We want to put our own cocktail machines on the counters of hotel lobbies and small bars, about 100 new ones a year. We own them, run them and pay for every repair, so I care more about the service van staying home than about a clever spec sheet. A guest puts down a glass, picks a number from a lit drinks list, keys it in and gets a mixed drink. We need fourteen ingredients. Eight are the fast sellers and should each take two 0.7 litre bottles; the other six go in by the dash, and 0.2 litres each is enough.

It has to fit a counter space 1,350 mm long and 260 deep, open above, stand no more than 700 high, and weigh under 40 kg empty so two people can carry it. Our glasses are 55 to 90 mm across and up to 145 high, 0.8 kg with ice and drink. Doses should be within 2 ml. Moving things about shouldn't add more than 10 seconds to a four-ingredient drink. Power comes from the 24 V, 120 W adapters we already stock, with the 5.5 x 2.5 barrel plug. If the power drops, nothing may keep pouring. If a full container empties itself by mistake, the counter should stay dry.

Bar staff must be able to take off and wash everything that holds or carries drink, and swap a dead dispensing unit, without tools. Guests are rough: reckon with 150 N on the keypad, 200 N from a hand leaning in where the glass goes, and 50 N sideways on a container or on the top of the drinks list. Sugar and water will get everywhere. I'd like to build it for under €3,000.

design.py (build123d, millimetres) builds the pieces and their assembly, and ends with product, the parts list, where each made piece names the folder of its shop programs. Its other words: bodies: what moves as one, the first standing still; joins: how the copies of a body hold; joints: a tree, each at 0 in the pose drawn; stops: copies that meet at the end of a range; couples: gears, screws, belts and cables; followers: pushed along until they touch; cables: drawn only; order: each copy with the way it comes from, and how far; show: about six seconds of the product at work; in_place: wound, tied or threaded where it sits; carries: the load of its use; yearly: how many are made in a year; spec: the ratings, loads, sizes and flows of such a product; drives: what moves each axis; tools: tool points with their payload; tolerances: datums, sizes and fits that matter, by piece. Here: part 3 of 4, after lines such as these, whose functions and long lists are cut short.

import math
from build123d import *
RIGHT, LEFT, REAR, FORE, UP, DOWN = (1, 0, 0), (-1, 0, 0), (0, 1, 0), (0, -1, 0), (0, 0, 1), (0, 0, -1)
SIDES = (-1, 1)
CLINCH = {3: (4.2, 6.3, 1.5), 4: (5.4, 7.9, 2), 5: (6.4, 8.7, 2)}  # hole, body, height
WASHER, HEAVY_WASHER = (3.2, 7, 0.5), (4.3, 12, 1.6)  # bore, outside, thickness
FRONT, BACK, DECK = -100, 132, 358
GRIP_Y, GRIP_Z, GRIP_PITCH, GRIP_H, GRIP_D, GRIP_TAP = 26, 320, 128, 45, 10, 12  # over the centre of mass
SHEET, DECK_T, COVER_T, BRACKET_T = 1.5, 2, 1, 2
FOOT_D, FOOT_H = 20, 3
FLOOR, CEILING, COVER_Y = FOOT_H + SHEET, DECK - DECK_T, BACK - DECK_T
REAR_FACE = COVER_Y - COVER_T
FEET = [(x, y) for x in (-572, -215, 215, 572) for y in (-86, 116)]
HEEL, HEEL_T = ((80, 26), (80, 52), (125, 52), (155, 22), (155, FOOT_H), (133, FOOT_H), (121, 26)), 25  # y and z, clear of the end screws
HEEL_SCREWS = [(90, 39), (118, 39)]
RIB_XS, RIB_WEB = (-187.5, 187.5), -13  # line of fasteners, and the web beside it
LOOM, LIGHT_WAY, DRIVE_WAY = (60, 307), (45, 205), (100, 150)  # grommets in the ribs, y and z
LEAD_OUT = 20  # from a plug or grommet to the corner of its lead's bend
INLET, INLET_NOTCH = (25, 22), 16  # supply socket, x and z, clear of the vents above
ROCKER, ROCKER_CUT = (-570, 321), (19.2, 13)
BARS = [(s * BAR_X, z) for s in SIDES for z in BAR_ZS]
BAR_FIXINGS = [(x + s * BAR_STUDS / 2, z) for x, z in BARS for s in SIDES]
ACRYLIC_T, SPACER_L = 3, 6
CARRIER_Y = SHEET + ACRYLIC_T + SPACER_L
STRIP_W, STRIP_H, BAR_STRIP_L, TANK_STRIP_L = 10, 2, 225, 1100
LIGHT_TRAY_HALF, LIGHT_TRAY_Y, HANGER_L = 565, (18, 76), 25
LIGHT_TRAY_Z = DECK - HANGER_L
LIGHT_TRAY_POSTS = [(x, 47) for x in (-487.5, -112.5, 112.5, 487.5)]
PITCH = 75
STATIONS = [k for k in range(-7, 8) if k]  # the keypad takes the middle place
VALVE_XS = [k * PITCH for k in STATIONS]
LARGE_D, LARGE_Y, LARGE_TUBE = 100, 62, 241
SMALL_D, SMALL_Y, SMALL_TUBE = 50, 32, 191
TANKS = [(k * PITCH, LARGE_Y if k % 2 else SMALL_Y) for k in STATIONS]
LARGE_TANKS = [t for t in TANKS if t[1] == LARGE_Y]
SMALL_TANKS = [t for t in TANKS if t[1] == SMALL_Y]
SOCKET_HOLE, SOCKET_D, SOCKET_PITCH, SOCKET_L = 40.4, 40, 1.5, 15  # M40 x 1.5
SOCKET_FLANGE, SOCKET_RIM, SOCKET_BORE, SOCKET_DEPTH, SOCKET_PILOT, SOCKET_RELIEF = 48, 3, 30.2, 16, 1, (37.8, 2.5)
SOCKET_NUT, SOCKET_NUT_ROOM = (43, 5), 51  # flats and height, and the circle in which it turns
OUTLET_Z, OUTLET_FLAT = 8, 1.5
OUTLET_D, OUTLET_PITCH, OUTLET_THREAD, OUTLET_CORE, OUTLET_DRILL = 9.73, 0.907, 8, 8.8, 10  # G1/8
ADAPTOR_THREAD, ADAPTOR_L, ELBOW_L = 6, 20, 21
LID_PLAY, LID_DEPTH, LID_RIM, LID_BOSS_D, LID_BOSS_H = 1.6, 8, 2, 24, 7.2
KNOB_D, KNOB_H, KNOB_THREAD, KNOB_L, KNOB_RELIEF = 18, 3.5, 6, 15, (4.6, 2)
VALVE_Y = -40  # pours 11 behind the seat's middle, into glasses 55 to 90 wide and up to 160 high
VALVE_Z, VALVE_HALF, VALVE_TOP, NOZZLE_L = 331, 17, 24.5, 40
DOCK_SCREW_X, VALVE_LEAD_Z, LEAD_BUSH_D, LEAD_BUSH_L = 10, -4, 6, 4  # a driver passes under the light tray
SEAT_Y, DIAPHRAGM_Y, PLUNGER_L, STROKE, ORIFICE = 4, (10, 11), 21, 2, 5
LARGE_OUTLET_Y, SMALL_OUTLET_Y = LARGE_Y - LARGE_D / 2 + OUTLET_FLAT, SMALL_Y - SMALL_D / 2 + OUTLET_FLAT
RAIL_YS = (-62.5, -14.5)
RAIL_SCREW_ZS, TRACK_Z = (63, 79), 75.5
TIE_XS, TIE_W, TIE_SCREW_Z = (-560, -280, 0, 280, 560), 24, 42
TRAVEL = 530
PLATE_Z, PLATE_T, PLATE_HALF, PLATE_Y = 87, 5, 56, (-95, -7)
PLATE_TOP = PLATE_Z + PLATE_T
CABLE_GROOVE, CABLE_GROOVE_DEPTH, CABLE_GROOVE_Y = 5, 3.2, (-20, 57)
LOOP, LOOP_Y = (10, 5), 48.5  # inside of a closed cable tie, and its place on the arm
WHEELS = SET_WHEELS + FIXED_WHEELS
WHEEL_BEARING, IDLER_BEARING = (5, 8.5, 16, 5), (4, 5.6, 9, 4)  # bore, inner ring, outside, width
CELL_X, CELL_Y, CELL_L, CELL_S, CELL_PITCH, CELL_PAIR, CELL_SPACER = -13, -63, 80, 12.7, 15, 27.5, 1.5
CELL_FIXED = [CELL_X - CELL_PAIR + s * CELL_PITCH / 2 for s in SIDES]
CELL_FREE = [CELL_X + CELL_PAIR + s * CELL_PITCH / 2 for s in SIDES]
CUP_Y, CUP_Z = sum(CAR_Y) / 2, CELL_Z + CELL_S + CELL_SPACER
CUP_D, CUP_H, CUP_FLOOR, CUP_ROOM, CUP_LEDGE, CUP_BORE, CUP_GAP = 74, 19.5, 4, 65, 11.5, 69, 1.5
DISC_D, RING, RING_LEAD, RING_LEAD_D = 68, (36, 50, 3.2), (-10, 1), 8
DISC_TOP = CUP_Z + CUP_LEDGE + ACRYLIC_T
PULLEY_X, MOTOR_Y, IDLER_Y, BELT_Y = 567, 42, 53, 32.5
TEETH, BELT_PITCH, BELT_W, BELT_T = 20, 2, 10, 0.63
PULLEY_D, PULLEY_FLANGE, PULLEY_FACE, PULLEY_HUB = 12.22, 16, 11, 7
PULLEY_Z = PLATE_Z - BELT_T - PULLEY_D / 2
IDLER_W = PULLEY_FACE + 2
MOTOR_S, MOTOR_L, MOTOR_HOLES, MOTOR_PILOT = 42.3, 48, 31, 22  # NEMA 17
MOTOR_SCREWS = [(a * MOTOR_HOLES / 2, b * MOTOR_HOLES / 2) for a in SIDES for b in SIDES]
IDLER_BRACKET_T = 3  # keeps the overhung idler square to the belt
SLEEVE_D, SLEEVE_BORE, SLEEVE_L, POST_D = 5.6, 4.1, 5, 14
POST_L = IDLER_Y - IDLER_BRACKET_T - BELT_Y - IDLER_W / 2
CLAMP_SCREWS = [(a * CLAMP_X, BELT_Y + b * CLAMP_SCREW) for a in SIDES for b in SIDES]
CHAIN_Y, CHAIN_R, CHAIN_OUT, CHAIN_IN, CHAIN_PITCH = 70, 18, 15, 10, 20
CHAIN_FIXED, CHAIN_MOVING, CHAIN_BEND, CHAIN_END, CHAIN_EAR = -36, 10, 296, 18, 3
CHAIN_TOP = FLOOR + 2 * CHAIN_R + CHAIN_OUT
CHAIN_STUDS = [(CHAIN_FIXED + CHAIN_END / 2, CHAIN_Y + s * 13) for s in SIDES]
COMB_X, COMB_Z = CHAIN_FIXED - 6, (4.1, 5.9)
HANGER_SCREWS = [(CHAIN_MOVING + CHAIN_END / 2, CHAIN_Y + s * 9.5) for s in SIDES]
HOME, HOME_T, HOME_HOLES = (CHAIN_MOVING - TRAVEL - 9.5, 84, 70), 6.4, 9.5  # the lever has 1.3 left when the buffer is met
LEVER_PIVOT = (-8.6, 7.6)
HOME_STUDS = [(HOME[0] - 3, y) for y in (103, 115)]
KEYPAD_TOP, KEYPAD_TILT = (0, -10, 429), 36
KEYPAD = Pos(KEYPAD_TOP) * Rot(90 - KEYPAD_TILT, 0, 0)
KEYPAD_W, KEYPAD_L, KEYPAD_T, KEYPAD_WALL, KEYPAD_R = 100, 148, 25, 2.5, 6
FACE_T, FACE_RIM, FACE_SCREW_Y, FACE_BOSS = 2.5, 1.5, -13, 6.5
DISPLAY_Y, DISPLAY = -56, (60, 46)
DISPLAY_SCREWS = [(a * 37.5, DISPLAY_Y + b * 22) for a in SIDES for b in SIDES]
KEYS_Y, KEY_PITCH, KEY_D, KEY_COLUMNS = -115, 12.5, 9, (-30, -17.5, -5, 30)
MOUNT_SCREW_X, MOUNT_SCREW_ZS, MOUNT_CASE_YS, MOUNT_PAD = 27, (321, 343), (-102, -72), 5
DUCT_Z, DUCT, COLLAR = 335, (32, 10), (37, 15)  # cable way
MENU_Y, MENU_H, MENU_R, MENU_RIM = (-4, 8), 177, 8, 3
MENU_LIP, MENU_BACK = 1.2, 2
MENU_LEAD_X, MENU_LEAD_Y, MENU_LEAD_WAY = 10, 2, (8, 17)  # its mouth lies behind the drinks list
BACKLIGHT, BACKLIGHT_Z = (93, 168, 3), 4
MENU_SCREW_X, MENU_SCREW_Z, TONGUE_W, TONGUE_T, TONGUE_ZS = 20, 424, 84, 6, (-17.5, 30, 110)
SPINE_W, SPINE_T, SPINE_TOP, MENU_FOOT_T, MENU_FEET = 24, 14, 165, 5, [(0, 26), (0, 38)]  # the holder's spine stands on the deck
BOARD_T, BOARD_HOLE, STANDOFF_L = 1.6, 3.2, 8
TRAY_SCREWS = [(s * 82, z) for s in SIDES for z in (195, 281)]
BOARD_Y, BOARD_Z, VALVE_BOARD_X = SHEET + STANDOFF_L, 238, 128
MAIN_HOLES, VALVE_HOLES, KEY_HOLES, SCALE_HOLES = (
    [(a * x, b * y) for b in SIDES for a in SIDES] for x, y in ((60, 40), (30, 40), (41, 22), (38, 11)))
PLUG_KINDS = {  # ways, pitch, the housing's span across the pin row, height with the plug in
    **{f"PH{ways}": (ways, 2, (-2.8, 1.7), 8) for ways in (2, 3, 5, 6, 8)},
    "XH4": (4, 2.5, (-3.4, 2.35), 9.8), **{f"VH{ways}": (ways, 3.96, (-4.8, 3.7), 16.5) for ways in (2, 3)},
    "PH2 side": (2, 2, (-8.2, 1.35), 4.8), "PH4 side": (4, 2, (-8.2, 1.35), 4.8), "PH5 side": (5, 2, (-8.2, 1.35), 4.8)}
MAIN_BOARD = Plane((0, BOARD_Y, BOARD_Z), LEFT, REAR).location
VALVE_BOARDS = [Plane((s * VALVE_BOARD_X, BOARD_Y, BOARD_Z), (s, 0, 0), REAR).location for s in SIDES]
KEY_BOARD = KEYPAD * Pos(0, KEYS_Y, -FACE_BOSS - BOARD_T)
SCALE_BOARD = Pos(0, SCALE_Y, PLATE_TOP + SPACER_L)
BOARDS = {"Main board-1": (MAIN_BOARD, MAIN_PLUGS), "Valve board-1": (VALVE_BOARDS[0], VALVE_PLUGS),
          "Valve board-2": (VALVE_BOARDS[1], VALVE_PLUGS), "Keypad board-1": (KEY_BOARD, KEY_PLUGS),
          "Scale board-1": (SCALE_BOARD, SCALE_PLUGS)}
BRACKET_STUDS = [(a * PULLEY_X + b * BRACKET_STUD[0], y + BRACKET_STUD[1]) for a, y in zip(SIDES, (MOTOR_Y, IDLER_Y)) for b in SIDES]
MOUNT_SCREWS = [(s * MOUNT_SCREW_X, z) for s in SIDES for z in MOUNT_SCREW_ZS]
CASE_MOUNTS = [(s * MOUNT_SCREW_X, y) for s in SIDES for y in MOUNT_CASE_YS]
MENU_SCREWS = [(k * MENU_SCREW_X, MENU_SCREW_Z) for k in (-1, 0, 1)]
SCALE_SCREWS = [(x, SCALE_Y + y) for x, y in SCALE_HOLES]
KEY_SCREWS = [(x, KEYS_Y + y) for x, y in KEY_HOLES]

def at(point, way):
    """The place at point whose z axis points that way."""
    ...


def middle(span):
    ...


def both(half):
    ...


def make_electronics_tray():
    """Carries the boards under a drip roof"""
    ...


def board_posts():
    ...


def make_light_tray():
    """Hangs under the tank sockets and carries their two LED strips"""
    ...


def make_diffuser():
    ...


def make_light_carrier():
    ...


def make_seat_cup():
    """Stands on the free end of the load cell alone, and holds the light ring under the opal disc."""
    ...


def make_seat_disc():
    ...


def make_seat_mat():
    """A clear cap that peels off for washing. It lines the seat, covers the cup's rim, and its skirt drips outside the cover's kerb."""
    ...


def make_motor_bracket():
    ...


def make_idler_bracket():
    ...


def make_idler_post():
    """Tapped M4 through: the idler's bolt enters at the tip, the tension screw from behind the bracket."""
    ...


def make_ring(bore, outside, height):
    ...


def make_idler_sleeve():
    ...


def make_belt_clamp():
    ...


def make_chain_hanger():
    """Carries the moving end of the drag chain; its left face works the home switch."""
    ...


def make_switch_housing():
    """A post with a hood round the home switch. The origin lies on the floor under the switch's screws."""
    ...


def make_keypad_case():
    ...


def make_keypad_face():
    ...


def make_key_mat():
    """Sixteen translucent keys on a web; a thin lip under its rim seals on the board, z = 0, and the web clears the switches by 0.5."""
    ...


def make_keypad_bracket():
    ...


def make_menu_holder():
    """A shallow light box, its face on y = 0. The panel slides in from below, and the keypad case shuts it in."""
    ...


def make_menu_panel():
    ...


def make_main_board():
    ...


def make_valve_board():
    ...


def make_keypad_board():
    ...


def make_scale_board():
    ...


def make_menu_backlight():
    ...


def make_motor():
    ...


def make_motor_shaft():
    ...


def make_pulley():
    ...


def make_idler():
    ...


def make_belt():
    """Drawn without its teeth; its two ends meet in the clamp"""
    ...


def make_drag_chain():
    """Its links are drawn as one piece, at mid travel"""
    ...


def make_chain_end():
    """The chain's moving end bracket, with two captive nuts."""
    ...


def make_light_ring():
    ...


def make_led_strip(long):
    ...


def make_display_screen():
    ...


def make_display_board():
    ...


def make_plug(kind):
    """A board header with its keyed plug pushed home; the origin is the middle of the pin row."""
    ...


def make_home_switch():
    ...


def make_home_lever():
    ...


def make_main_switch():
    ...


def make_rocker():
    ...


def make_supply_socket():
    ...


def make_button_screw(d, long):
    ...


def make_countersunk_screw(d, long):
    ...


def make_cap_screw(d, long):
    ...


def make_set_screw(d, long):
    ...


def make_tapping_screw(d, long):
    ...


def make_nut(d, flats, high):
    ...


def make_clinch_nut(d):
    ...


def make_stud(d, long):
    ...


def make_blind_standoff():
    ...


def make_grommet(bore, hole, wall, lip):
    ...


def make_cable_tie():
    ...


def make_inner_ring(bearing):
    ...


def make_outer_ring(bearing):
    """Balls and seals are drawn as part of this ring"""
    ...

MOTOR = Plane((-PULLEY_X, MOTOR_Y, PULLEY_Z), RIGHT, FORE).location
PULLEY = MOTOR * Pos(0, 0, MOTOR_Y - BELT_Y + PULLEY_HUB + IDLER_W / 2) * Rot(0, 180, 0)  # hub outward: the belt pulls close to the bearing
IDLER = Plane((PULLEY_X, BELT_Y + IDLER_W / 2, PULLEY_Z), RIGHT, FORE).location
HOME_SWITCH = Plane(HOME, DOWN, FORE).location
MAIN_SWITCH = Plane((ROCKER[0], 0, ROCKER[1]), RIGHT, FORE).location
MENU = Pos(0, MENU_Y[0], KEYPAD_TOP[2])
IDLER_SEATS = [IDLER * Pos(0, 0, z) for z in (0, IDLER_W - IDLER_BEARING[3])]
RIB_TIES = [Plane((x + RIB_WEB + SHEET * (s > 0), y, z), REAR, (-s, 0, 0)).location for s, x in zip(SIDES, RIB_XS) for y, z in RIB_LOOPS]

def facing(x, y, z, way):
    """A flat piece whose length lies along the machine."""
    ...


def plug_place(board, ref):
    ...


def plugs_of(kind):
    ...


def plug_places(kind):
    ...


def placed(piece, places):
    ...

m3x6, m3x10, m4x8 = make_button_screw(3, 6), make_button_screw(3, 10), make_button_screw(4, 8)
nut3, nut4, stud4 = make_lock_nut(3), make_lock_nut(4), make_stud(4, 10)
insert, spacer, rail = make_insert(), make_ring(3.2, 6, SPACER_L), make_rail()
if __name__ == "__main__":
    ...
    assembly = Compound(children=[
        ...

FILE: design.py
        Pos(0, CUP_Y, CUP_Z) * make_seat_cup(),  # Seat cup-1
        *placed(make_countersunk_screw(4, 16), [Pos(x, CELL_Y, CUP_Z + CUP_FLOOR) for x in CELL_FREE]),  # Cup screw
        Pos(RING_LEAD[0], CUP_Y + RING_LEAD[1], CUP_Z) * make_grommet(5, RING_LEAD_D, CUP_FLOOR, 1),  # Cup grommet-1
        Pos(0, CUP_Y, CUP_Z + CUP_FLOOR) * make_light_ring(),  # Light ring-1
        Pos(0, CUP_Y, CUP_Z + CUP_LEDGE) * make_seat_disc(),  # Seat disc-1
        Pos(0, CUP_Y, DISC_TOP) * make_seat_mat(),  # Seat mat-1
        SCALE_BOARD * make_scale_board(),  # Scale board-1
        *placed(spacer, [Pos(x, y, PLATE_TOP) for x, y in SCALE_SCREWS]),  # Scale spacer
        *placed(make_button_screw(3, 12), [SCALE_BOARD * Pos(x, y, BOARD_T) for x, y in SCALE_HOLES]),  # Scale screw
        Pos(0, BELT_Y, PLATE_Z - BELT_T) * make_belt_clamp(),  # Belt clamp-1
        *placed(m3x10, [Pos(x, y, PLATE_TOP) for x, y in CLAMP_SCREWS]),  # Clamp screw, thread lock
        Pos(CHAIN_MOVING, CHAIN_Y, CHAIN_TOP) * make_chain_hanger(),  # Chain hanger-1
        *placed(make_cap_screw(3, 45), [Pos(x, y, PLATE_TOP) for x, y in HANGER_SCREWS]),  # Hanger screw

        Pos(-PULLEY_X, MOTOR_Y, FLOOR) * make_motor_bracket(),  # Motor bracket-1
        MOTOR * make_motor(),  # Stepper motor-1
        MOTOR * make_motor_shaft(),  # Motor shaft-1
        *placed(m3x6, [MOTOR * Pos(x, y, BRACKET_T) for x, y in MOTOR_SCREWS]),  # Motor screw, thread lock
        PULLEY * make_pulley(),  # Pulley-1
        PULLEY * at((0, 7, PULLEY_HUB / 2), REAR) * make_set_screw(3, 5),  # Pulley screw, thread lock-1
        Pos(0, BELT_Y, PULLEY_Z) * make_belt(),  # Belt-1
        Pos(PULLEY_X, IDLER_Y, FLOOR) * make_idler_bracket(),  # Idler bracket-1
        IDLER * Pos(0, 0, -POST_L) * make_idler_post(),  # Idler post-1
        IDLER * make_idler(),  # Idler-1
        *placed(make_outer_ring(IDLER_BEARING), IDLER_SEATS),  # Idler bearing outer
        *placed(make_inner_ring(IDLER_BEARING), IDLER_SEATS),  # Idler bearing inner
        *placed(make_idler_sleeve(), [IDLER * Pos(0, 0, z) for z in (IDLER_BEARING[3], IDLER_W)]),  # Idler sleeve
        IDLER * Pos(0, 0, IDLER_W + SLEEVE_L) * make_cap_screw(4, 25),  # Idler bolt, thread lock-1
        at((PULLEY_X, IDLER_Y, PULLEY_Z), REAR) * make_ring(*HEAVY_WASHER),  # Tension washer-1
        at((PULLEY_X, IDLER_Y + HEAVY_WASHER[2], PULLEY_Z), REAR) * make_cap_screw(4, 8),  # Tension screw, thread lock-1
        *placed(make_stud(4, 12), [Pos(x, y, FOOT_H) for x, y in BRACKET_STUDS]),  # Bracket stud
        *placed(nut4, [Pos(x, y, FLOOR + (IDLER_BRACKET_T if x > 0 else BRACKET_T)) for x, y in BRACKET_STUDS]),  # Bracket nut
        Pos(0, CHAIN_Y, FLOOR) * make_drag_chain(),  # Drag chain-1
        Pos(0, CHAIN_Y, CHAIN_TOP) * make_chain_end(),  # Drag chain end-1
        *placed(make_cable_tie(), [Pos(COMB_X, CHAIN_Y, FLOOR + COMB_Z[0]) * Rot(0, 0, 90), Pos(0, LOOP_Y, PLATE_Z), *RIB_TIES]),  # Cable tie
        Pos(HOME[0], HOME[1], FLOOR) * make_switch_housing(),  # Switch housing-1
        HOME_SWITCH * make_home_switch(),  # Home switch-1
        HOME_SWITCH * make_home_lever(),  # Home switch lever-1
        *placed(make_tapping_screw(2.2, 13), [HOME_SWITCH * Pos(s * HOME_HOLES / 2, 0, HOME_T) for s in SIDES]),  # Switch screw
        *placed(make_stud(3, 10), [Pos(x, y, FOOT_H) for x, y in CHAIN_STUDS + HOME_STUDS]),  # Floor stud
        *placed(make_ring(*WASHER), [Pos(x, y, FLOOR + CHAIN_EAR) for x, y in CHAIN_STUDS + HOME_STUDS]),  # Floor washer
        *placed(nut3, [Pos(x, y, FLOOR + CHAIN_EAR + WASHER[2]) for x, y in CHAIN_STUDS + HOME_STUDS]),  # Floor nut

        Pos() * make_keypad_bracket(),  # Keypad bracket-1
        KEYPAD * make_keypad_case(),  # Keypad case-1
        KEYPAD * make_keypad_face(),  # Keypad face-1
        KEYPAD * Pos(0, KEYS_Y, -FACE_BOSS) * make_key_mat(),  # Key mat-1
        KEY_BOARD * make_keypad_board(),  # Keypad board-1
        KEYPAD * Pos(0, DISPLAY_Y, -FACE_BOSS) * make_display_screen(),  # Display screen-1
        KEYPAD * Pos(0, DISPLAY_Y, -FACE_BOSS) * make_display_board(),  # Display board-1
        *placed(insert, [KEYPAD * at((x, y, -FACE_BOSS), DOWN) for x, y in DISPLAY_SCREWS + KEY_SCREWS]),  # Face insert
        *placed(m3x6, [KEYPAD * at((x, y, -FACE_BOSS - BOARD_T), DOWN) for x, y in DISPLAY_SCREWS + KEY_SCREWS[2:]]),  # Keypad board screw
        *placed(make_button_screw(3, 20), [KEYPAD * at((x, y, KEYPAD_WALL - KEYPAD_T), DOWN) for x, y in KEY_SCREWS[:2]]),  # Case screw
        KEYPAD * Pos(0, FACE_SCREW_Y, -FACE_T) * insert,  # Case insert-1
        KEYPAD * Pos(0, FACE_SCREW_Y, 0) * m3x6,  # Face screw-1
        *placed(insert, [KEYPAD * Pos(x, y, -KEYPAD_T) for x, y in CASE_MOUNTS]),  # Bracket front insert
        *placed(m3x10, [KEYPAD * Pos(x, y, MOUNT_PAD - KEYPAD_T) for x, y in CASE_MOUNTS]),  # Bracket front screw
        *placed(insert, [at((x, 0, z), REAR) for x, z in MOUNT_SCREWS]),  # Bracket rear insert
        *placed(m3x6, [at((x, SHEET, z), REAR) for x, z in MOUNT_SCREWS]),  # Bracket rear screw
        MENU * make_menu_holder(),  # Menu holder-1
        MENU * facing(0, MENU_LIP + 0.2 + ACRYLIC_T, 0, FORE) * make_menu_panel(),  # Menu panel-1
        facing(0, MENU_Y[1] - MENU_BACK, KEYPAD_TOP[2] + BACKLIGHT_Z, FORE) * make_menu_backlight(),  # Menu backlight-1
        *placed(insert, [at((x, MENU_Y[1], z), REAR) for x, z in MENU_SCREWS]),  # Menu insert
        *placed(m3x10, [at((x, MENU_Y[1] + TONGUE_T, z), REAR) for x, z in MENU_SCREWS]),  # Menu screw
        *placed(make_button_screw(4, 10), [Pos(x, y, DECK + MENU_FOOT_T) for x, y in MENU_FEET]),  # Menu foot screw

        *placed(make_diffuser(), [facing(x, SHEET, z, REAR) for x, z in BARS]),  # Diffuser
        *placed(make_light_carrier(), [facing(x, CARRIER_Y, z, REAR) for x, z in BARS]),  # Light carrier
        *placed(make_led_strip(BAR_STRIP_L), [facing(x, CARRIER_Y, z, FORE) for x, z in BARS]),  # Bar LED strip
        *placed(make_stud(3, 20), [at((x, 0, z), REAR) for x, z in BAR_FIXINGS]),  # Bar stud
        *placed(spacer, [at((x, SHEET + ACRYLIC_T, z), REAR) for x, z in BAR_FIXINGS]),  # Bar spacer
        *placed(nut3, [at((x, CARRIER_Y + SHEET, z), REAR) for x, z in BAR_FIXINGS]),  # Bar nut
        Pos(0, 0, LIGHT_TRAY_Z) * make_light_tray(),  # Light tray-1
        *placed(make_led_strip(TANK_STRIP_L), [Pos(0, y, LIGHT_TRAY_Z) for y in (SMALL_Y, LARGE_Y)]),  # Tank LED strip
        *placed(make_blind_standoff(), [at((x, y, DECK), DOWN) for x, y in LIGHT_TRAY_POSTS]),  # Deck standoff
        *placed(m3x6, [at((x, y, LIGHT_TRAY_Z - SHEET), DOWN) for x, y in LIGHT_TRAY_POSTS]),  # Light tray screw

        Pos(0, SHEET, 0) * make_electronics_tray(),  # Electronics tray-1
        *placed(m3x6, [at((x, 0, z), FORE) for x, z in TRAY_SCREWS]),  # Panel screw
        *placed(make_clinch_nut(3), [at((x, 2 * SHEET, z), REAR) for x, z in TRAY_SCREWS]),  # Tray nut
        *placed(make_ring(3, CLINCH[3][0], STANDOFF_L), [at((x, SHEET, z), REAR) for x, z in board_posts()]),  # Board standoff
        *placed(m3x6, [at((x, BOARD_Y + BOARD_T, z), REAR) for x, z in board_posts()]),  # Board screw
        MAIN_BOARD * make_main_board(),  # Main board-1
        *placed(make_valve_board(), VALVE_BOARDS),  # Valve board
        *placed(make_plug("PH2"), plug_places("PH2")),  # Connector PH2
        *placed(make_plug("PH3"), plug_places("PH3")),  # Connector PH3
        *placed(make_plug("PH5"), plug_places("PH5")),  # Connector PH5
        *placed(make_plug("PH6"), plug_places("PH6")),  # Connector PH6
        *placed(make_plug("PH8"), plug_places("PH8")),  # Connector PH8
        *placed(make_plug("XH4"), plug_places("XH4")),  # Connector XH4
        *placed(make_plug("VH2"), plug_places("VH2")),  # Connector VH2
        *placed(make_plug("VH3"), plug_places("VH3")),  # Connector VH3
        *placed(make_plug("PH2 side"), plug_places("PH2 side")),  # Connector PH2 side
        *placed(make_plug("PH4 side"), plug_places("PH4 side")),  # Connector PH4 side
        *placed(make_plug("PH5 side"), plug_places("PH5 side")),  # Connector PH5 side
        MAIN_SWITCH * make_main_switch(),  # Main switch-1
        MAIN_SWITCH * make_rocker(),  # Main switch rocker-1
        facing(INLET[0], REAR_FACE, INLET[1], REAR) * make_supply_socket(),  # Supply socket-1
        facing(INLET[0], REAR_FACE - SHEET, INLET[1], FORE) * make_nut(12, 14, 4.3),  # Supply socket nut-1
    ])
    assembly.location = Rot(0, 0, 90)


# The product's lists

def world(point):
    """A point or direction of the machine's frame, as the machine stands."""
    x, y, z = point
    return -y, x, z


def joint(name, kind, on, moves, point, axis, **more):
    return {"name": name, "type": kind, "on": on, "moves": moves, "at": world(point), "axis": world(axis), **more}


def copies(name, last, first=1):
    return [f"{name}-{k}" for k in range(first, last + 1)]


def made(material, finish, *names, **more):
    return {name: {"folder": name.lower().replace(" ", "_"), "material": material, "finish": finish, **more} for name in names}


def bought(what, *names, **more):
    return {name: {"bought": what, **more} for name in names}


def tapped(d, points, way, depth):
    pitch = {3: 0.5, 4: 0.7, 5: 0.8, 6: 1, 12: 1, OUTLET_D: OUTLET_PITCH, SOCKET_D: SOCKET_PITCH}[d]
    return [{"male": False, "d": d, "pitch": pitch, "from": p, "to": Vector(p) + Vector(way) * depth} for p in points]


def joined(names, to, how):
    return [[name, to, how] for name in names]


def paired(names, others, how):
    return [[a, b, how] for a, b in zip(names, others)]


def put(names, way=None, travel=25):
    step = {"put": [names] if isinstance(names, str) else names}
    return {**step, "from": world(way), "travel": travel} if way else step


def unit(name, way, travel, *steps):
    """Built aside, then put in as one."""
    return [{"group": name, "steps": list(steps)}, put("@" + name, way, travel)]


def connectors(board, side=None):
    plugs = BOARDS[board][1]
    return [f"Connector {kind}-{plugs_of(kind).index((board, ref)) + 1}" for ref, (kind, *_, on) in plugs.items() if side in (None, on)]

def mouth(board, ref, out=0):
    """Where the wires leave a plug, or a point so far out along them."""
    kind = BOARDS[board][1][ref][0]
    _, _, across, high = PLUG_KINDS[kind]
    spot = (0, across[0] - out, high / 2) if kind.endswith("side") else (0, 0, high + out)
    return (plug_place(board, ref) * Pos(spot)).position


def laid(d, corners, body="frame"):
    """Points and directions along straight runs, with bends of four diameters' radius where there is room."""
    corners = [Vector(c) for c in corners]
    runs = [b - a for a, b in zip(corners, corners[1:])]
    room = [run.length * (0.95 if k in (0, len(runs) - 1) else 0.48) for k, run in enumerate(runs)]
    way = [[body, corners[0], runs[0].normalized()]]
    for k, corner in enumerate(corners[1:-1]):
        before, after = runs[k].normalized(), runs[k + 1].normalized()
        back = min(4 * d * max(math.tan(math.radians(before.get_angle(after)) / 2), 0.5), room[k], room[k + 1])
        way += [[body, corner - before * back, before], [body, corner + after * back, after]]
    way.append([body, corners[-1], runs[-1].normalized()])
    return [[body, world(point), world(heading)] for body, point, heading in way]


def cable(d, colour, *corners, body="frame"):
    return {"d": d, "finish": colour + " plastic", "through": laid(d, corners, body)}


def to_plug(board, ref, y, z):
    """From a lane along the machine at y and z to a plug on the electronics tray."""
    end = mouth(board, ref)
    return [(end.X, y, z), (end.X, y, end.Z), end]


def straight_to_plug(ref):
    """The end of a lead that runs to the main board with no length to spare."""
    return [mouth("Main board-1", ref, LEAD_OUT), mouth("Main board-1", ref)]


def up_rib(ties, d, top):
    """Up the web of a rib, under its two ties."""
    held = (ties[0] * Pos(0, 0, SHEET + d / 2)).position
    return [(held.X, held.Y, z) for z in (held.Z - 3 * d, top)]


def through_drive_way(y, z):
    """Through the left rib's lowest grommet, so far off its middle."""
    return [(RIB_XS[0] + RIB_WEB + s * LEAD_OUT, DRIVE_WAY[0] + y, DRIVE_WAY[1] + z) for s in SIDES]


def valve_lead(k):
    x, n = k * PITCH, abs(k)
    y, z = LOOM[0] + 3 * math.cos(n * math.pi / 3) * (n < 7), LOOM[1] + 3 * math.sin(n * math.pi / 3) * (n < 7)
    start = VALVE_Z + VALVE_LEAD_Z
    return cable(2.4, "black", (x, LEAD_BUSH_L, start), (x, 14, start), (x, y, z), *to_plug(f"Valve board-{1 + (k > 0)}", f"J{n}", y, z)[n == 2:])


def bar_lead(x, z, ref, lane):
    s, y = math.copysign(1, x), CARRIER_Y - STRIP_H / 2
    start, end = x - s * (BAR_STRIP_L / 2 - 3), mouth("Main board-1", ref)
    way = (LIGHT_WAY[0] + lane, LIGHT_WAY[1])
    edge = z + math.copysign(STRIP_W / 2, way[1] - z)
    return cable(2, "blue", (start, y, edge), (start, y, way[1]), (start, *way), (s * 160, *way), (s * 100, way[0], end.Z), (end.X, way[0], end.Z), end)


def tank_light_lead(y, ref, lane):
    z, turn = LIGHT_TRAY_Z + STRIP_H / 2 + 0.3, LIGHT_TRAY_HALF + 12
    way = (LOOM[0] + lane, LOOM[1] + 4.8)
    return cable(2, "blue", (TANK_STRIP_L / 2, y, z), (turn, y, z), (turn, *way), *to_plug("Main board-1", ref, *way))


def carriage_cable():
    d, low = 3.2, FLOOR + CHAIN_OUT / 2
    high, groove = low + 2 * CHAIN_R, PLATE_TOP - CABLE_GROOVE_DEPTH / 2
    plug = mouth("Scale board-1", "J1")
    fixed = laid(d, [(CHAIN_BEND, CHAIN_Y, low), (-70, CHAIN_Y, low), *up_rib(RIB_TIES[:2], d, 180), *straight_to_plug("J8")][::-1])
    bend = [["frame", world((CHAIN_BEND + CHAIN_R, CHAIN_Y, low + CHAIN_R)), UP], ["frame", world((CHAIN_BEND, CHAIN_Y, high)), world(LEFT)]]
    moving = laid(d, [(CHAIN_MOVING + CHAIN_END, CHAIN_Y, high), (0, CHAIN_Y, high), (0, CHAIN_Y, groove), (0, -10, groove), (0, plug.Y + 4, plug.Z), plug], "carriage")
    return {"d": d, "finish": "grey plastic", "through": fixed + bend + moving}


def in_keypad(*points):
    return [(KEYPAD * Pos(p)).position for p in points]


def tank(n):
    """The name of the tank at the nth valve, to be filled with "base" or "tube"."""
    row, size = (LARGE_TANKS, "Large") if TANKS[n - 1] in LARGE_TANKS else (SMALL_TANKS, "Small")
    return f"{size} tank {{}}-{row.index(TANKS[n - 1]) + 1}"


def pipe(n):
    """The name of the outlet pipe at the nth valve."""
    row, name = (LARGE_TANKS, "Outlet pipe") if TANKS[n - 1] in LARGE_TANKS else (SMALL_TANKS, "Short outlet pipe")
    return f"{name}-{row.index(TANKS[n - 1]) + 1}"


def bearing(name, n):
    return [f"{name} bearing outer-{n}", f"{name} bearing inner-{n}"]


def pour(n, seconds):
    return [{"move": {"carriage": VALVE_XS[n - 1]}, "seconds": seconds},
            {"move": {f"valve {n}": STROKE}, "seconds": 0.3}, {"move": {f"valve {n}": 0}, "seconds": 0.2}]


VALVES, TIES = range(1, len(VALVE_XS) + 1), len(TIE_XS)
OUTWARD = Plane(KEYPAD).z_dir
BLACK, BLACK_PLASTIC = "#1c1d20 paint", "#18191b plastic"
STEPPER = "stepper motor NEMA 17, 42 x 48, D shaft 5, 0.55 N m, 2 A, 1.8 degrees"
SOLENOID = ("solenoid valve for drinks 24 V 4.8 W, media-separated by a silicone diaphragm, direct-acting from 0 bar, normally closed by its spring, "
            "bore 5, 8 mm push-in inlet, flat tabs 2.8 x 0.5")
MICROSWITCH = "lever microswitch 20 x 10, 5 A, solder tags"
ROCKER_SWITCH = "snap-in rocker switch 21 x 15, 1-pole, 10 A, sealed to IP65"
DRAG_CHAIN = "drag chain 10 x 10 inside, radius 18, 32 snap-open links of 20, with end brackets and tie comb"
LCD = "graphic LCD module 2.8 inch, I2C, blue backlight, 5 V 0.3 W"
STAINLESS = {"material": "stainless steel 304", "finish": "stainless steel"}
BLACK_STAINLESS = {"material": "stainless steel 304", "finish": "blackened steel"}
HARD_STAINLESS = {"material": "stainless steel 420", "finish": "blackened steel"}

product = {
    "name": "Automated cocktail mixing machine",
    "yearly": 100,
    "pieces": {
        **made("galvanised steel DX51D", BLACK, "Base", "Splash wall"),
        **made("steel DC01", BLACK, "Rear cover"),
        **made("steel DC01", "#3a3d44 paint", "Front panel"),
        **made("galvanised steel DX51D", "zinc steel", "Rib", "Idler bracket"),
        **made("stainless steel 304", BLACK, "Deck"),
        **made("stainless steel 304", "stainless steel", "Drip tray", "Rail tie", "Motor bracket", "Cell spacer", "Lid dome"),
        **made("stainless steel 303", "stainless steel", "Idler sleeve", "Wheel spacer"),
        **made("stainless steel 303", "stainless steel", "Idler post", threads=tapped(4, [(0, 0, 0)], UP, POST_L)),
        **made("aluminium 6061-T6", "#0e0f11 paint", "Left end plate", "Right end plate"),
        **made("aluminium 6063-T6", "#3b3c40 anodised", "Rail"),
        **made("aluminium 6061-T6", "#26282b anodised", "Carriage plate", "Seat cup"),
        **made("aluminium 6061-T6", "#26282b anodised", "Heel", threads=tapped(5, [(-HEEL_T / 2, y, z) for y, z in HEEL_SCREWS], RIGHT, HEEL_T)),
        **made("aluminium 6061-T6", "aluminium", "Belt clamp"),
        **made("aluminium 5052-H32", "aluminium", "Electronics tray", "Light tray", "Light carrier"),
        **made("copolyester", "clear", "Large tank tube", "Small tank tube"),
        **made("copolyester", "clear", "Large tank base", threads=tapped(OUTLET_D, [(0, LARGE_OUTLET_Y - LARGE_Y, OUTLET_Z)], REAR, OUTLET_THREAD)),
        **made("copolyester", "clear", "Small tank base", threads=tapped(OUTLET_D, [(0, SMALL_OUTLET_Y - SMALL_Y, OUTLET_Z)], REAR, OUTLET_THREAD)),
        **made("copolyester", "clear", "Tank socket",
               threads=[{"male": True, "d": SOCKET_D, "pitch": SOCKET_PITCH, "from": (0, 0, -SOCKET_PILOT - SOCKET_RELIEF[1]), "to": (0, 0, -SOCKET_L)}]),
        **made("acetal (POM)", BLACK_PLASTIC, "Small lid", "Outlet pipe", "Short outlet pipe", "Wheel"),
        **made("acetal (POM)", BLACK_PLASTIC, "Lid plug", threads=tapped(KNOB_THREAD, [(0, 0, LID_BOSS_H)], DOWN, LID_BOSS_H + LID_DEPTH)),
        **made("stainless steel 303", "stainless steel", "Lid knob", threads=[{"male": True, "d": KNOB_THREAD, "pitch": 1, "from": (0, 0, -2), "to": (0, 0, -KNOB_L)}]),
        **made("PA12", BLACK_PLASTIC, "Carriage cover", "Keypad case", "Keypad bracket", "Menu holder", "Chain hanger", "Switch housing"),
        **made("PA6", BLACK_PLASTIC, "Valve dock"),
        **made("PA12", "#3c3c3e plastic", "Keypad face"),
        **made("acrylic", "#fff6ea plastic", "Seat disc", "Menu panel"),
        **made("acrylic", "#1f5cff plastic", "Diffuser"),
        **made("silicone", "clear", "Seat mat"),
        **made("silicone", "#2a66ff plastic", "Key mat"),
        **made("FR4", "green plastic", "Main board", "Valve board", "Keypad board", "Scale board"),

        **bought(SOLENOID, "Valve", material="PP", finish=BLACK_PLASTIC, grams=95),
        **bought(SOLENOID, "Valve plunger", material="stainless steel 430", finish="stainless steel", grams=9),
        **bought("2-pole blade connector for flat tabs 2.8 x 0.5, gold-plated wiping contacts, 2 A, with moulded lead", "Valve socket",
                 material="pbt with phosphor bronze contacts", finish=BLACK_PLASTIC, grams=2.5),
        **bought("push-in stem elbow for drinks, 8 mm stem and 8 mm tube, with collet and EPDM seal", "Elbow", material="acetal (POM)", finish=BLACK_PLASTIC, grams=9),
        **bought("straight push-in fitting for drinks, G1/8, 8 mm tube, with collet and EPDM seals", "Outlet adaptor", material="acetal (POM)", finish=BLACK_PLASTIC, grams=3.5,
                 threads=[{"male": True, "d": OUTLET_D, "pitch": OUTLET_PITCH, "from": (0, 0, 0), "to": (0, 0, -ADAPTOR_THREAD)}]),
        **bought("nylon washer for M40 glands, 40.4 x 47 x 1.5", "Socket washer", material="PA6", finish="white plastic", grams=0.8),
        **bought("gland lock nut M40 x 1.5, 43 across flats", "Socket nut", material="brass", finish="nickel", grams=14, threads=tapped(SOCKET_D, [(0, 0, 0)], UP, SOCKET_NUT[1])),
        **bought("self-adhesive EPDM drip profile 6 x 9.5, cut 1168 long", "Drip lip", material="rubber EPDM", finish="black rubber", grams=28),
        **bought("self-adhesive nylon glide strip 20 x 1, cut 100 long", "Tray glide", material="PA6", finish=BLACK_PLASTIC, grams=2.3),
        **bought("self-adhesive solid EPDM strip, 6 wide, 8 high, cut 1401 long", "Deck rim", material="rubber EPDM", finish="black rubber", grams=74),
        **bought("bow grip, round bar 10, 128 between centres, 45 high, tapped M5", "Grip", grams=118,
                 threads=tapped(5, [(s * GRIP_PITCH / 2, 0, 0) for s in SIDES], UP, GRIP_TAP), **STAINLESS),
        **bought(STEPPER, "Stepper motor", material="laminated steel", finish="black paint", grams=366, threads=tapped(3, [(x, y, 0) for x, y in MOTOR_SCREWS], DOWN, 4.5)),
        **bought(STEPPER, "Motor shaft", material="stainless steel 303", finish="ground steel", grams=9),
        **bought("timing pulley GT2, 20 teeth, 10 mm belt, bore 5", "Pulley", material="aluminium 6061", finish="aluminium", grams=7,
                 threads=tapped(3, [(0, 2.5, PULLEY_HUB / 2)], REAR, 5.5)),
        **bought("timing idler pulley GT2, 20 teeth, 10 mm belt, for two 684 bearings", "Idler", material="aluminium 6061", finish="aluminium", grams=3),
        **bought("timing belt GT2, round-tooth 2 mm, 10 wide, cut 2308 long", "Belt", material="rubber", finish="black rubber", grams=28, flexible=True),
        **bought(DRAG_CHAIN, "Drag chain", material="PA6", finish=BLACK_PLASTIC, grams=80),
        **bought(DRAG_CHAIN, "Drag chain end", material="PA6", finish=BLACK_PLASTIC, grams=5, threads=tapped(3, [(x, y - CHAIN_Y, 0) for x, y in HANGER_SCREWS], DOWN, 8)),
        **bought("bar load cell 3 kg, 80 x 12.7 x 12.7, 1 kohm bridge, 5 V", "Load cell", material="aluminium 7075-T6", finish="aluminium", grams=29,
                 threads=tapped(5, [(x - CELL_X, 0, 0) for x in CELL_FIXED], UP, CELL_S) + tapped(4, [(x - CELL_X, 0, 0) for x in CELL_FREE], UP, CELL_S)),
        **bought("LED ring 50 x 36, warm white, 5 V 0.6 W", "Light ring", material="FR4", finish="white, lit", grams=4),
        **bought("LED strip, blue, self-adhesive, 225 long, 24 V 1.1 W", "Bar LED strip", material="polyimide", finish="blue, lit", grams=5),
        **bought("LED strip, blue, self-adhesive, 1100 long, 24 V 5.3 W", "Tank LED strip", material="polyimide", finish="blue, lit", grams=25),
        **bought("edge-lit LED backlight with light guide and reflector, white, self-adhesive, 93 x 168 x 3, 24 V 1.4 W", "Menu backlight", material="acrylic", finish="white, lit", grams=55),
        **bought(LCD, "Display screen", material="glass and acrylic light guide", finish="#7fb0ff plastic", grams=32),
        **bought(LCD, "Display board", material="FR4", finish="green plastic", grams=14),
        **bought(MICROSWITCH, "Home switch", material="pbt", finish=BLACK_PLASTIC, grams=1.6),
        **bought(MICROSWITCH, "Home switch lever", material="stainless steel 301", finish="stainless steel", grams=0.15),
        **bought(ROCKER_SWITCH, "Main switch", material="pa66", finish=BLACK_PLASTIC, grams=3),
        **bought(ROCKER_SWITCH, "Main switch rocker", material="pa66", finish=BLACK_PLASTIC, grams=1),
        **bought("DC power socket 5.5 x 2.5 with M12 neck, sealed, with moulded lead, 24 V 5 A", "Supply socket", material="PA6-GF30", finish=BLACK_PLASTIC, grams=2.6,
                 threads=[{"male": True, "d": 12, "pitch": 1, "from": (0, 0, -14), "to": (0, 0, 0)}]),
        **bought("panel nut M12 x 1, 14 across flats", "Supply socket nut", material="brass", finish="nickel", grams=2, threads=tapped(12, [(0, 0, 0)], UP, 4.3)),
        **{f"Connector {kind}": {"bought": f"JST {kind[:2]} board connector with keyed plug, {ways} ways, {'side' if kind.endswith('side') else 'top'} entry",
                                 "material": "pa66 with tinned brass pins", "finish": "white plastic", "grams": round(0.07 * ways * pitch, 1)}
           for kind, (ways, pitch, _, _) in PLUG_KINDS.items()},

        **bought("BEARING 625", "Wheel bearing outer", "Wheel bearing inner"),
        **bought("BEARING 684", "Idler bearing outer", "Idler bearing inner"),
        **bought("shim ring 5 x 8 x 1", "Wheel shim", grams=0.2, **STAINLESS),
        **bought("V wheel eccentric spacer 6 mm, 10 across flats", "Eccentric spacer", grams=3, **STAINLESS),
        **bought("round spacer M3 x 6, bore 3.2, outside 6, nylon", "Scale spacer", "Bar spacer", material="PA6", finish="white plastic", grams=0.14),
        **bought("FOOT 20x3", "Foot", "Heel foot"),
        **bought("FOOT 10x3", "Buffer"),
        **bought("rubber grommet, bore 15, groove 20 x 1.5", "Grommet", material="rubber", finish="black rubber", grams=1.5),
        **bought("rubber grommet, bore 5, groove 8 x 4", "Cup grommet", material="rubber", finish="black rubber", grams=0.3),
        **bought("hardened self-clinching blind standoff for stainless sheet, M3 x 25", "Deck standoff", grams=2.2, threads=tapped(3, [(0, 0, HANGER_L)], DOWN, 9), **HARD_STAINLESS),
        **{name: {"bought": f"hardened self-clinching nut for stainless sheet, M{d}", "grams": 0.7, "threads": tapped(d, [(0, 0, -0.9)], UP, CLINCH[d][2] + 0.9), **HARD_STAINLESS}
           for name, d in (("Menu foot nut", 4), ("Deck end nut", 5))},
        **bought("STANDOFF M3x8", "Board standoff"),
        **bought("CLINCH M3", "Tray nut"),
        **bought("CLINCH M4", "Panel top nut", "Rib top nut", "Base rear nut", "Cover nut", "Rib rear nut", "Rib foot nut", "Wall nut", "Wall foot nut"),
        **bought("CLINCH M5", "Base end nut", "Panel end nut"),
        **bought("ISO2338 3x8", "Tie pin", **STAINLESS),
        **bought("STUD M3x10", "Floor stud"),
        **bought("STUD M3x20", "Bar stud", finish="#3a3d44 paint"),
        **bought("STUD M4x10", "Rib stud", finish="#3a3d44 paint"),
        **bought("STUD M4x12", "Bracket stud"),
        **bought("INSERT M3x4", "Face insert", "Case insert", "Bracket front insert", "Bracket rear insert", "Menu insert"),
        **bought("ISO10511 M3", "Floor nut", "Bar nut", **STAINLESS),
        **bought("ISO10511 M4", "Rib lock nut", "Bracket nut", **STAINLESS),
        **bought("ISO7040 M5", "Wheel nut", **STAINLESS),
        **bought("ISO7380 M3x6", "Motor screw, thread lock", "Keypad board screw", "Face screw",
                 "Bracket rear screw", "Light tray screw", "Board screw", **STAINLESS),
        **bought("ISO7380 M3x6", "Panel screw", **BLACK_STAINLESS),
        **bought("ISO7380 M3x10", "Bracket front screw", "Menu screw", "Clamp screw, thread lock", **STAINLESS),
        **bought("ISO7380 M3x12", "Scale screw", **STAINLESS),
        **bought("ISO7380 M3x20", "Case screw", **STAINLESS),
        **bought("ISO7380 M4x8", "Base screw", "Deck screw", "Rear screw", "Tie screw", "Wall screw", **BLACK_STAINLESS),
        **bought("ISO7380 M4x10", "Menu foot screw", **BLACK_STAINLESS),
        **bought("ISO7380 M5x20", "Rail screw", **BLACK_STAINLESS),
        **bought("ISO7380 M5x30", "Wheel bolt", **STAINLESS),
        **bought("ISO7380 M5x35", "Eccentric bolt", **STAINLESS),
        **bought("ISO10642 M4x16", "Cup screw", **STAINLESS),
        **bought("ISO10642 M4x35", "Carriage screw", **BLACK_STAINLESS),
        **bought("ISO10642 M5x12", "End screw", **BLACK_STAINLESS),
        **bought("ISO10642 M5x16", "Cell screw", **STAINLESS),
        **bought("ISO10642 M5x16", "Plate screw", **BLACK_STAINLESS),
        **bought("ISO4762 M3x45", "Hanger screw", **STAINLESS),
        **bought("ISO4762 M4x8", "Tension screw, thread lock", **STAINLESS),
        **bought("ISO4762 M4x25", "Idler bolt, thread lock", **STAINLESS),
        **bought("ISO7089 M3", "Floor washer", **STAINLESS),
        **bought("heavy washer DIN 7349, 4.3 x 12 x 1.6", "Tension washer", grams=1.2, **STAINLESS),
        **bought("nylon cable tie, 2.5 wide, closed and trimmed", "Cable tie", material="pa66", finish=BLACK_PLASTIC, grams=0.2, flexible=True),
        **bought("ISO4026 M3x5", "Pulley screw, thread lock"),
        **bought("ISO4026 M4x20", "Overload screw, thread lock", **STAINLESS),
        **bought("TAPPING 2.2x13", "Switch screw"),
        **bought("TAPPING 2.9x9.5", "Dock screw", **STAINLESS),
    },
    "bodies": {
        "frame": [],
        "carriage": [
            "Carriage plate-1", "Carriage cover-1", *copies("Carriage screw", 4), *copies("Wheel bearing inner", 8),
            *copies("Wheel shim", 4), *copies("Wheel spacer", 4), *copies("Eccentric spacer", 2), *copies("Eccentric bolt", 2),
            *copies("Wheel bolt", 2), *copies("Wheel nut", 4), "Cable tie-2",
            "Load cell-1", *copies("Cell spacer", 2), *copies("Cell screw", 2), *copies("Overload screw, thread lock", 4), "Seat cup-1", *copies("Cup screw", 2),
            "Cup grommet-1", "Light ring-1", "Seat disc-1", "Seat mat-1", "Scale board-1", *connectors("Scale board-1"), *copies("Scale spacer", 4), *copies("Scale screw", 4),
            "Belt clamp-1", *copies("Clamp screw, thread lock", 4), "Chain hanger-1", *copies("Hanger screw", 2),
            "Drag chain end-1"],
        "motor rotor": ["Motor shaft-1", "Pulley-1", "Pulley screw, thread lock-1"],
        "idler": ["Idler-1", *copies("Idler bearing outer", 2)],
        **{f"wheel {n}": [f"Wheel-{n}", *copies("Wheel bearing outer", 2 * n, 2 * n - 1)] for n in range(1, 5)},
        **{f"plunger {n}": [f"Valve plunger-{n}"] for n in VALVES},
        "home lever": ["Home switch lever-1"],
        "rocker": ["Main switch rocker-1"],
    },
    "joins": [
        *joined(copies("Base end nut", 6) + copies("Base rear nut", 5) + copies("Bracket stud", 4) + copies("Floor stud", 4), "Base-1", "press"),
        *joined(copies("Panel end nut", 6) + copies("Panel top nut", 6) + copies("Rib stud", 4) + copies("Bar stud", 8), "Front panel-1", "press"),
        *joined(copies("Deck end nut", 4) + copies("Menu foot nut", 2) + copies("Deck standoff", 4), "Deck-1", "press"),
        *joined(copies("Cover nut", 5), "Rear cover-1", "press"),
        *joined(copies("Wall nut", TIES) + copies("Wall foot nut", 6), "Splash wall-1", "press"),
        *joined(copies("Tray nut", 4) + copies("Board standoff", 12), "Electronics tray-1", "press"),
        *[j for n in (1, 2) for j in joined([f"Rib top nut-{n}", *copies("Rib rear nut", 2 * n, 2 * n - 1), *copies("Rib foot nut", 2 * n, 2 * n - 1)], f"Rib-{n}", "press")],
        *joined(copies("Foot", len(FEET)), "Base-1", "glue"),
        *paired(copies("Heel foot", 2), copies("Heel", 2), "glue"),
        ["Deck rim-1", "Deck-1", "glue"],
        *paired(copies("Buffer", 2), ["Left end plate-1", "Right end plate-1"], "glue"),
        *joined(copies("Tray glide", 3), "Base-1", "glue"),
        *[["Drip tray-1", glide, "rests"] for glide in copies("Tray glide", 3)],
        ["Drip lip-1", "Splash wall-1", "glue"],
        *[[f"Tie pin-{n}", to, "press"] for n in range(1, 2 * TIES + 1) for to in (f"Rail tie-{(n + 1) // 2}", f"Rail-{2 - n % 2}")],
        *joined(copies("Tank socket", 14), "Deck-1", "glue"),  # bedded in silicone, which seals; the nut holds
        *[[tank(n).format("tube"), tank(n).format("base"), "glue"] for n in VALVES],
        *[[tank(n).format("base"), f"Tank socket-{n}", "rests"] for n in VALVES],
        *paired(copies("Elbow", 14), copies("Valve", 14), "press"),
        *[[pipe(n), f"{port}-{n}", "press"] for n in VALVES for port in ("Elbow", "Outlet adaptor")],
        ["Main switch-1", "Front panel-1", "snap"],
        *paired(copies("Cable tie", 6), ["Drag chain-1", "Carriage plate-1", "Rib-1", "Rib-1", "Rib-2", "Rib-2"], "tie"),
        *paired(copies("Lid plug", 8), copies("Large tank tube", 8), "rests"),
        *paired(copies("Small lid", 6), copies("Small tank tube", 6), "rests"),
        *[[f"Wheel bearing outer-{n}", f"Wheel-{(n + 1) // 2}", "press"] for n in range(1, 9)],
        *joined(copies("Idler bearing outer", 2), "Idler-1", "press"),
        *joined(["Light ring-1", "Seat disc-1"], "Seat cup-1", "glue"),  # bedded in silicone, which peels off to reach the cup screws
        ["Seat mat-1", "Seat disc-1", "rests"],
        *joined(copies("Face insert", 8), "Keypad face-1", "press"),
        *joined(["Case insert-1", *copies("Menu insert", 3)], "Keypad case-1", "press"),
        *joined(copies("Bracket front insert", 4) + copies("Bracket rear insert", 4), "Keypad bracket-1", "press"),
        ["Menu backlight-1", "Menu holder-1", "glue"],
        *paired(copies("Bar LED strip", 4), copies("Light carrier", 4), "glue"),
        *joined(copies("Tank LED strip", 2), "Light tray-1", "glue"),
        *[j for board in BOARDS for j in joined(connectors(board), board, "solder")],
    ],
    "joints": [
        joint("carriage", "slide", "frame", "carriage", (0, middle(RAIL_YS), TRACK_Z), RIGHT, range=both(TRAVEL)),
        joint("motor", "hinge", "frame", "motor rotor", MOTOR.position, REAR),
        joint("idler", "hinge", "frame", "idler", (PULLEY_X, BELT_Y, PULLEY_Z), REAR),
        *[joint(f"wheel {n}", "hinge", "carriage", f"wheel {n}", (x, y, TRACK_Z), UP) for n, (x, y) in enumerate(WHEELS, 1)],
        *[joint(f"valve {n}", "slide", "frame", f"plunger {n}", (x, VALVE_Y + SEAT_Y + PLUNGER_L / 2, VALVE_Z), REAR, range=(0, STROKE)) for n, x in enumerate(VALVE_XS, 1)],
        joint("home lever", "hinge", "frame", "home lever", (HOME_SWITCH * Pos(*LEVER_PIVOT, HOME_T / 2)).position, REAR, range=(0, 11)),
        joint("main switch", "hinge", "frame", "rocker", (MAIN_SWITCH * Pos(0, 0, 0.5)).position, UP, range=(0, 20), holds_by=["Main switch-1", "Main switch rocker-1"]),
    ],
    "stops": [{"joint": "carriage", "at": s * TRAVEL, "between": ["Carriage plate-1", f"Buffer-{n}"]} for n, s in enumerate(SIDES, 1)],
    "couples": [
        {"follows": "motor", "drive": "carriage", "ratio": 360 / (TEETH * BELT_PITCH), "between": ["Pulley-1", "Belt clamp-1"], "belt": "Belt-1"},
        {"follows": "idler", "drive": "motor", "between": ["Idler-1", "Pulley-1"], "belt": "Belt-1"},
        *[{"follows": f"wheel {n}", "drive": "carriage", "between": [f"Wheel-{n}", f"Rail-{(n + 1) // 2}"], "friction": True} for n in range(1, 5)],
    ],
    "followers": [{"joint": "home lever", "between": ["Home switch lever-1", "Chain hanger-1"], "toward": -1}],
    "drives": [
        # The stepper drives the pulley directly, 40 mm a turn; the peak is its stall at 1.4 A. The belt is set to 28 N, and pulls 9.5 from the motor's face.
        {"joint": "carriage", "by": ["Stepper motor-1", "Motor shaft-1"], "rated": 25, "peak": 43, "speed": 300},
        *[{"joint": f"valve {n}", "by": [f"Valve-{n}", f"Valve plunger-{n}"], "rated": 5, "peak": 8, "speed": 40} for n in VALVES],
    ],
    "tools": [{"on": "Seat disc-1", "at": world((0, CUP_Y, DISC_TOP)), "payload_kg": 0.8}],
    "carries": [{"on": ["Seat disc-1"], "newtons": 8}, {"on": copies("Large tank base", 8), "newtons": 170}, {"on": copies("Small tank base", 6), "newtons": 23}],  # full of syrup
    # Rails
    #   24 V, 3 A fuse, 1.7 A in use: external 120 W adapter > supply socket > main J1 > fuse > main switch on J2 > reverse diode.
    #     The supply's plug has two ways; the switch's has three with the middle one empty, so that neither closes a circuit on the other's header.
    #     The main switch cuts motor, coils and lights, and every valve springs shut; the keypad has a cancel key.
    #   5 V, 1 A, 0.3 A in use: converter on the main board, for controller, keypad, display, scale and light ring.
    #   5 V, a few mA: a regulator on each valve board, from the 24 V of its bus, for the shift register.
    # Loads and inputs
    #   Stepper, 1.4 A a phase: DRV8825 module, main J3, four cores.       Home switch: controller input, main J4, two cores in a three-way plug.
    #   14 coils, 0.2 A, one at a time: a MOSFET and flyback diode each, valve boards J1 to J7, two cores to the valve socket; bus from main J5 and J6.
    #     A MOSFET on the main board enables both valve boards, so every coil is off while the controller is dead or in reset.
    #   Keys, display, menu light: keypad board, six cores from main J7.
    #   Load cell (HX711) and light ring: scale board, five cores from main J8 through the drag chain.
    #   Four light bars and two tank strips, 0.65 A: one MOSFET, main J9 to J14, two cores each.
    "cables": [  # the cores of a lead are drawn as one cable, but for the menu light
        # Supply lead and carriage cable are tied to the ribs; switch and motor leads are cut to their straight runs, too short to sag onto the carriage arm
        cable(4, "red", (INLET[0], REAR_FACE - 18.5, INLET[1]), (INLET[0], 96, INLET[1]), *up_rib(RIB_TIES[2:], 4, 135), *straight_to_plug("J1")),
        cable(4, "red", (ROCKER[0] + 3.5, 20, ROCKER[1]), (ROCKER[0] + 3.5, 20 + LEAD_OUT, ROCKER[1]), *through_drive_way(0, 3.5), *straight_to_plug("J2")),
        cable(4.5, "black", (-PULLEY_X, MOTOR_Y + MOTOR_L - 5, PULLEY_Z + MOTOR_S / 2 + 3), (-PULLEY_X, DRIVE_WAY[0] - 3, DRIVE_WAY[1] - LEAD_OUT),
              *through_drive_way(-3, -2), *straight_to_plug("J3")),
        cable(2, "yellow", (HOME[0] - 9.3, HOME[1] - HOME_T / 2, HOME[2] - 0.8), (HOME[0] - 14, HOME[1] - HOME_T / 2, HOME[2] - 0.8), (HOME[0] - 14, DRIVE_WAY[0] + 3, HOME[2] - 0.8),
              *through_drive_way(4.5, 0), *straight_to_plug("J4")),
        *[cable(3.5, "grey", mouth("Main board-1", ref), mouth("Main board-1", ref, 16), mouth(board, "J8", 16), mouth(board, "J8"))
          for ref, board in (("J5", "Valve board-1"), ("J6", "Valve board-2"))],
        *[valve_lead(k) for k in STATIONS],
        *[bar_lead(x, z, f"J{n}", 3 * (n % 2) - 1.5) for n, (x, z) in enumerate(BARS, 9)],
        tank_light_lead(SMALL_Y, "J13", -1.5),
        tank_light_lead(LARGE_Y, "J14", 1.5),
        carriage_cable(),
        cable(2, "white", (CELL_FIXED[0] + 8, CELL_Y + CELL_S / 2, 102), (CELL_FIXED[0] + 8, -46, 102), mouth("Scale board-1", "J2", 6), mouth("Scale board-1", "J2"), body="carriage"),
        cable(2, "white", (-RING[0] / 2, CUP_Y + RING_LEAD[1], CUP_Z + CUP_FLOOR + 1.2), (RING_LEAD[0], CUP_Y + RING_LEAD[1], CUP_Z + CUP_FLOOR + 1.2),
              (RING_LEAD[0], CUP_Y + RING_LEAD[1], 102), mouth("Scale board-1", "J3", 3), mouth("Scale board-1", "J3"), body="carriage"),
        cable(3.2, "grey", mouth("Keypad board-1", "J1"), mouth("Keypad board-1", "J1", 11), (10, 3, DUCT_Z), (10, 20, 322), (10, 52, 322), *to_plug("Main board-1", "J7", 52, 322)[1:]),
        cable(2, "white", mouth("Keypad board-1", "J2"), *in_keypad((-20, KEYS_Y - 20, -10.5), (-20, DISPLAY_Y - 26, -10.5))),
        *[cable(1.2, colour, mouth("Keypad board-1", "J3") + Plane(KEYPAD).y_dir * s,
                *in_keypad((s - 8, KEYS_Y - 11 + s, -10.5), (s - 8, -95, -14), (MENU_LEAD_X + s, -40, -14), (MENU_LEAD_X + s, -4, -14)),
                (MENU_LEAD_X + s, 1.5, KEYPAD_TOP[2] - 1), (MENU_LEAD_X + s, 3.8, KEYPAD_TOP[2] + BACKLIGHT_Z))
          for s, colour in zip(SIDES, ("red", "black"))],
    ],
    "order": [  # clinched parts go in before the powder coat, and leads are plugged in before the rear cover
        put("Base-1"),
        put(copies("Base end nut", 3), RIGHT), put(copies("Base end nut", 6, 4), LEFT), put(copies("Base rear nut", 5), FORE),
        put(copies("Bracket stud", 4) + copies("Floor stud", 4), DOWN),
        put(copies("Foot", len(FEET)), DOWN), put(copies("Tray glide", 3), UP),
        put("Supply socket-1", REAR), put("Supply socket nut-1", FORE),
        *unit("splash wall", UP, 60, put("Splash wall-1"), put(copies("Wall nut", TIES), REAR), put(copies("Wall foot nut", 6), UP), put("Drip lip-1", FORE)),
        put(copies("Base screw", 6), DOWN),
        *unit("motor", UP, 120,
              put("Motor bracket-1"), put(["Stepper motor-1", "Motor shaft-1"], REAR, 40), put(copies("Motor screw, thread lock", 4), FORE),
              put("Pulley-1", FORE), put("Pulley screw, thread lock-1", UP)),
        *unit("idler", UP, 120,
              put("Idler-1"), put(bearing("Idler", 1), REAR), put("Idler sleeve-1", FORE), put(bearing("Idler", 2), FORE), put("Idler sleeve-2", FORE),
              put("Idler bolt, thread lock-1", FORE, 50), put("Idler post-1", REAR, 30), put("Idler bracket-1", REAR, 40),
              put("Tension washer-1", REAR), put("Tension screw, thread lock-1", REAR)),
        put(copies("Bracket nut", 4), UP),
        {"put": ["Belt-1"], "in_place": "threaded"},
        put(["Drag chain-1", "Drag chain end-1"], UP, 100),
        *unit("home switch", UP, 100, put("Switch housing-1"), put(["Home switch-1", "Home switch lever-1"], FORE), put(copies("Switch screw", 2), FORE)),
        put(copies("Floor washer", 4), UP), put(copies("Floor nut", 4), UP),
        *unit("track", UP, 120,
              put("Carriage plate-1"), put(copies("Eccentric spacer", 2), UP), put(copies("Eccentric bolt", 2) + copies("Wheel bolt", 2), UP, 45),
              put(copies("Wheel spacer", 4), DOWN, 35),
              *[step for n in range(1, 5) for step in unit(
                  f"wheel {n}", DOWN, 35, put(f"Wheel-{n}"), put(bearing("Wheel", 2 * n - 1), DOWN), put(f"Wheel shim-{n}", UP), put(bearing("Wheel", 2 * n), UP))],
              put(copies("Wheel nut", 4), DOWN),
              put(copies("Scale spacer", 4), UP),
              *unit("scale board", UP, 30, put("Scale board-1"), put(connectors("Scale board-1", 1), UP), put(connectors("Scale board-1", -1), DOWN)),
              put(copies("Scale screw", 4), UP),
              put("Cell spacer-1", UP), put("Load cell-1", UP), put(copies("Cell screw", 2), DOWN, 30),
              put("Cell spacer-2", UP), put("Seat cup-1", UP), put(copies("Cup screw", 2), UP, 35), put(copies("Overload screw, thread lock", 4), DOWN, 50),
              put("Cup grommet-1", UP), put("Light ring-1", UP), put("Seat disc-1", UP),
              *unit("rails", LEFT, 700, put("Rail-1"), put(copies("Rail tie", TIES), DOWN), put("Rail-2", UP),
                    put(copies("Tie screw", 2 * TIES), DOWN), put(copies("Tie pin", 2 * TIES), DOWN))),
        put(copies("Wall screw", TIES), FORE),
        put("Belt clamp-1", REAR, 22), put(copies("Clamp screw, thread lock", 4), UP),
        put("Chain hanger-1", REAR, 40), put(copies("Hanger screw", 2), UP, 50),
        {"put": copies("Cable tie", 2), "in_place": "tied"},
        *unit("front", UP, 150,
              put("Front panel-1"),
              put(copies("Panel end nut", 3), RIGHT), put(copies("Panel end nut", 6, 4), LEFT), put(copies("Panel top nut", 6), DOWN),
              put(copies("Rib stud", 4) + copies("Bar stud", 8), FORE),
              put(["Main switch-1", "Main switch rocker-1"], FORE),
              put(copies("Valve socket", 14), FORE), put(copies("Valve dock", 14), FORE), put(copies("Dock screw", 28), REAR),
              put(copies("Diffuser", 4), REAR), put(copies("Bar spacer", 8), REAR),
              *[step for n in range(1, 5) for step in unit(f"light bar {n}", REAR, 25, put(f"Light carrier-{n}"), put(f"Bar LED strip-{n}", FORE))],
              put(copies("Bar nut", 8), REAR),
              *unit("keypad", FORE, 40,
                    put("Keypad bracket-1"), put(copies("Bracket rear insert", 4), REAR), put(copies("Bracket front insert", 4), OUTWARD),
                    put("Keypad case-1", OUTWARD), put(copies("Bracket front screw", 4), OUTWARD, 35), put("Case insert-1", OUTWARD), put(copies("Menu insert", 3), REAR),
                    *unit("keypad face", OUTWARD, 35,
                          put("Keypad face-1"), put(copies("Face insert", 8), -OUTWARD), put("Key mat-1", -OUTWARD), put(["Display screen-1", "Display board-1"], -OUTWARD),
                          *unit("keypad board", -OUTWARD, 25, put("Keypad board-1"), put(connectors("Keypad board-1"), -OUTWARD)),
                          put(copies("Keypad board screw", 6), -OUTWARD)),
                    put("Face screw-1", OUTWARD), put(copies("Case screw", 2), -OUTWARD)),
              put(copies("Bracket rear screw", 4), REAR),
              *unit("electronics", REAR, 40,
                    put("Electronics tray-1"), put(copies("Tray nut", 4), REAR), put(copies("Board standoff", 12), FORE),
                    *[step for board in list(BOARDS)[:3] for step in unit(board.lower().replace("-", " "), REAR, 50, put(board), put(connectors(board), REAR))],
                    put(copies("Board screw", 12), REAR)),
              put(copies("Panel screw", 4), FORE, 10),
              *[step for n in (1, 2) for step in unit(
                  f"rib {n}", REAR, 40, put(f"Rib-{n}"), put(f"Rib top nut-{n}", DOWN), put(copies("Rib rear nut", 2 * n, 2 * n - 1), FORE),
                  put(copies("Rib foot nut", 2 * n, 2 * n - 1), UP), put(copies("Grommet", 3 * n, 3 * n - 2), LEFT))],
              put(copies("Rib lock nut", 4), REAR)),
        put(copies("Base screw", 10, 7), DOWN),
        *unit("deck", UP, 280,
              put("Deck-1"), put(copies("Deck end nut", 2), RIGHT), put(copies("Deck end nut", 4, 3), LEFT), put(copies("Menu foot nut", 2), DOWN),
              put(copies("Deck standoff", 4), UP), put(copies("Tank socket", 14), UP), put(copies("Socket washer", 14), DOWN), put(copies("Socket nut", 14), DOWN),
              *unit("tank lights", DOWN, 30, put("Light tray-1"), put(copies("Tank LED strip", 2), UP)),
              put(copies("Light tray screw", 4), DOWN))[:1],
        {"put": ["@deck"], "path": [(0, 0, 5), world((0, 5, 0)), (0, 0, 35), world((0, 150, 0))]},
        put(copies("Deck screw", 8), UP), put("Deck rim-1", UP),
        *unit("menu", UP, 90, put("Menu holder-1"), put("Menu backlight-1", FORE), put("Menu panel-1", DOWN, 200)),
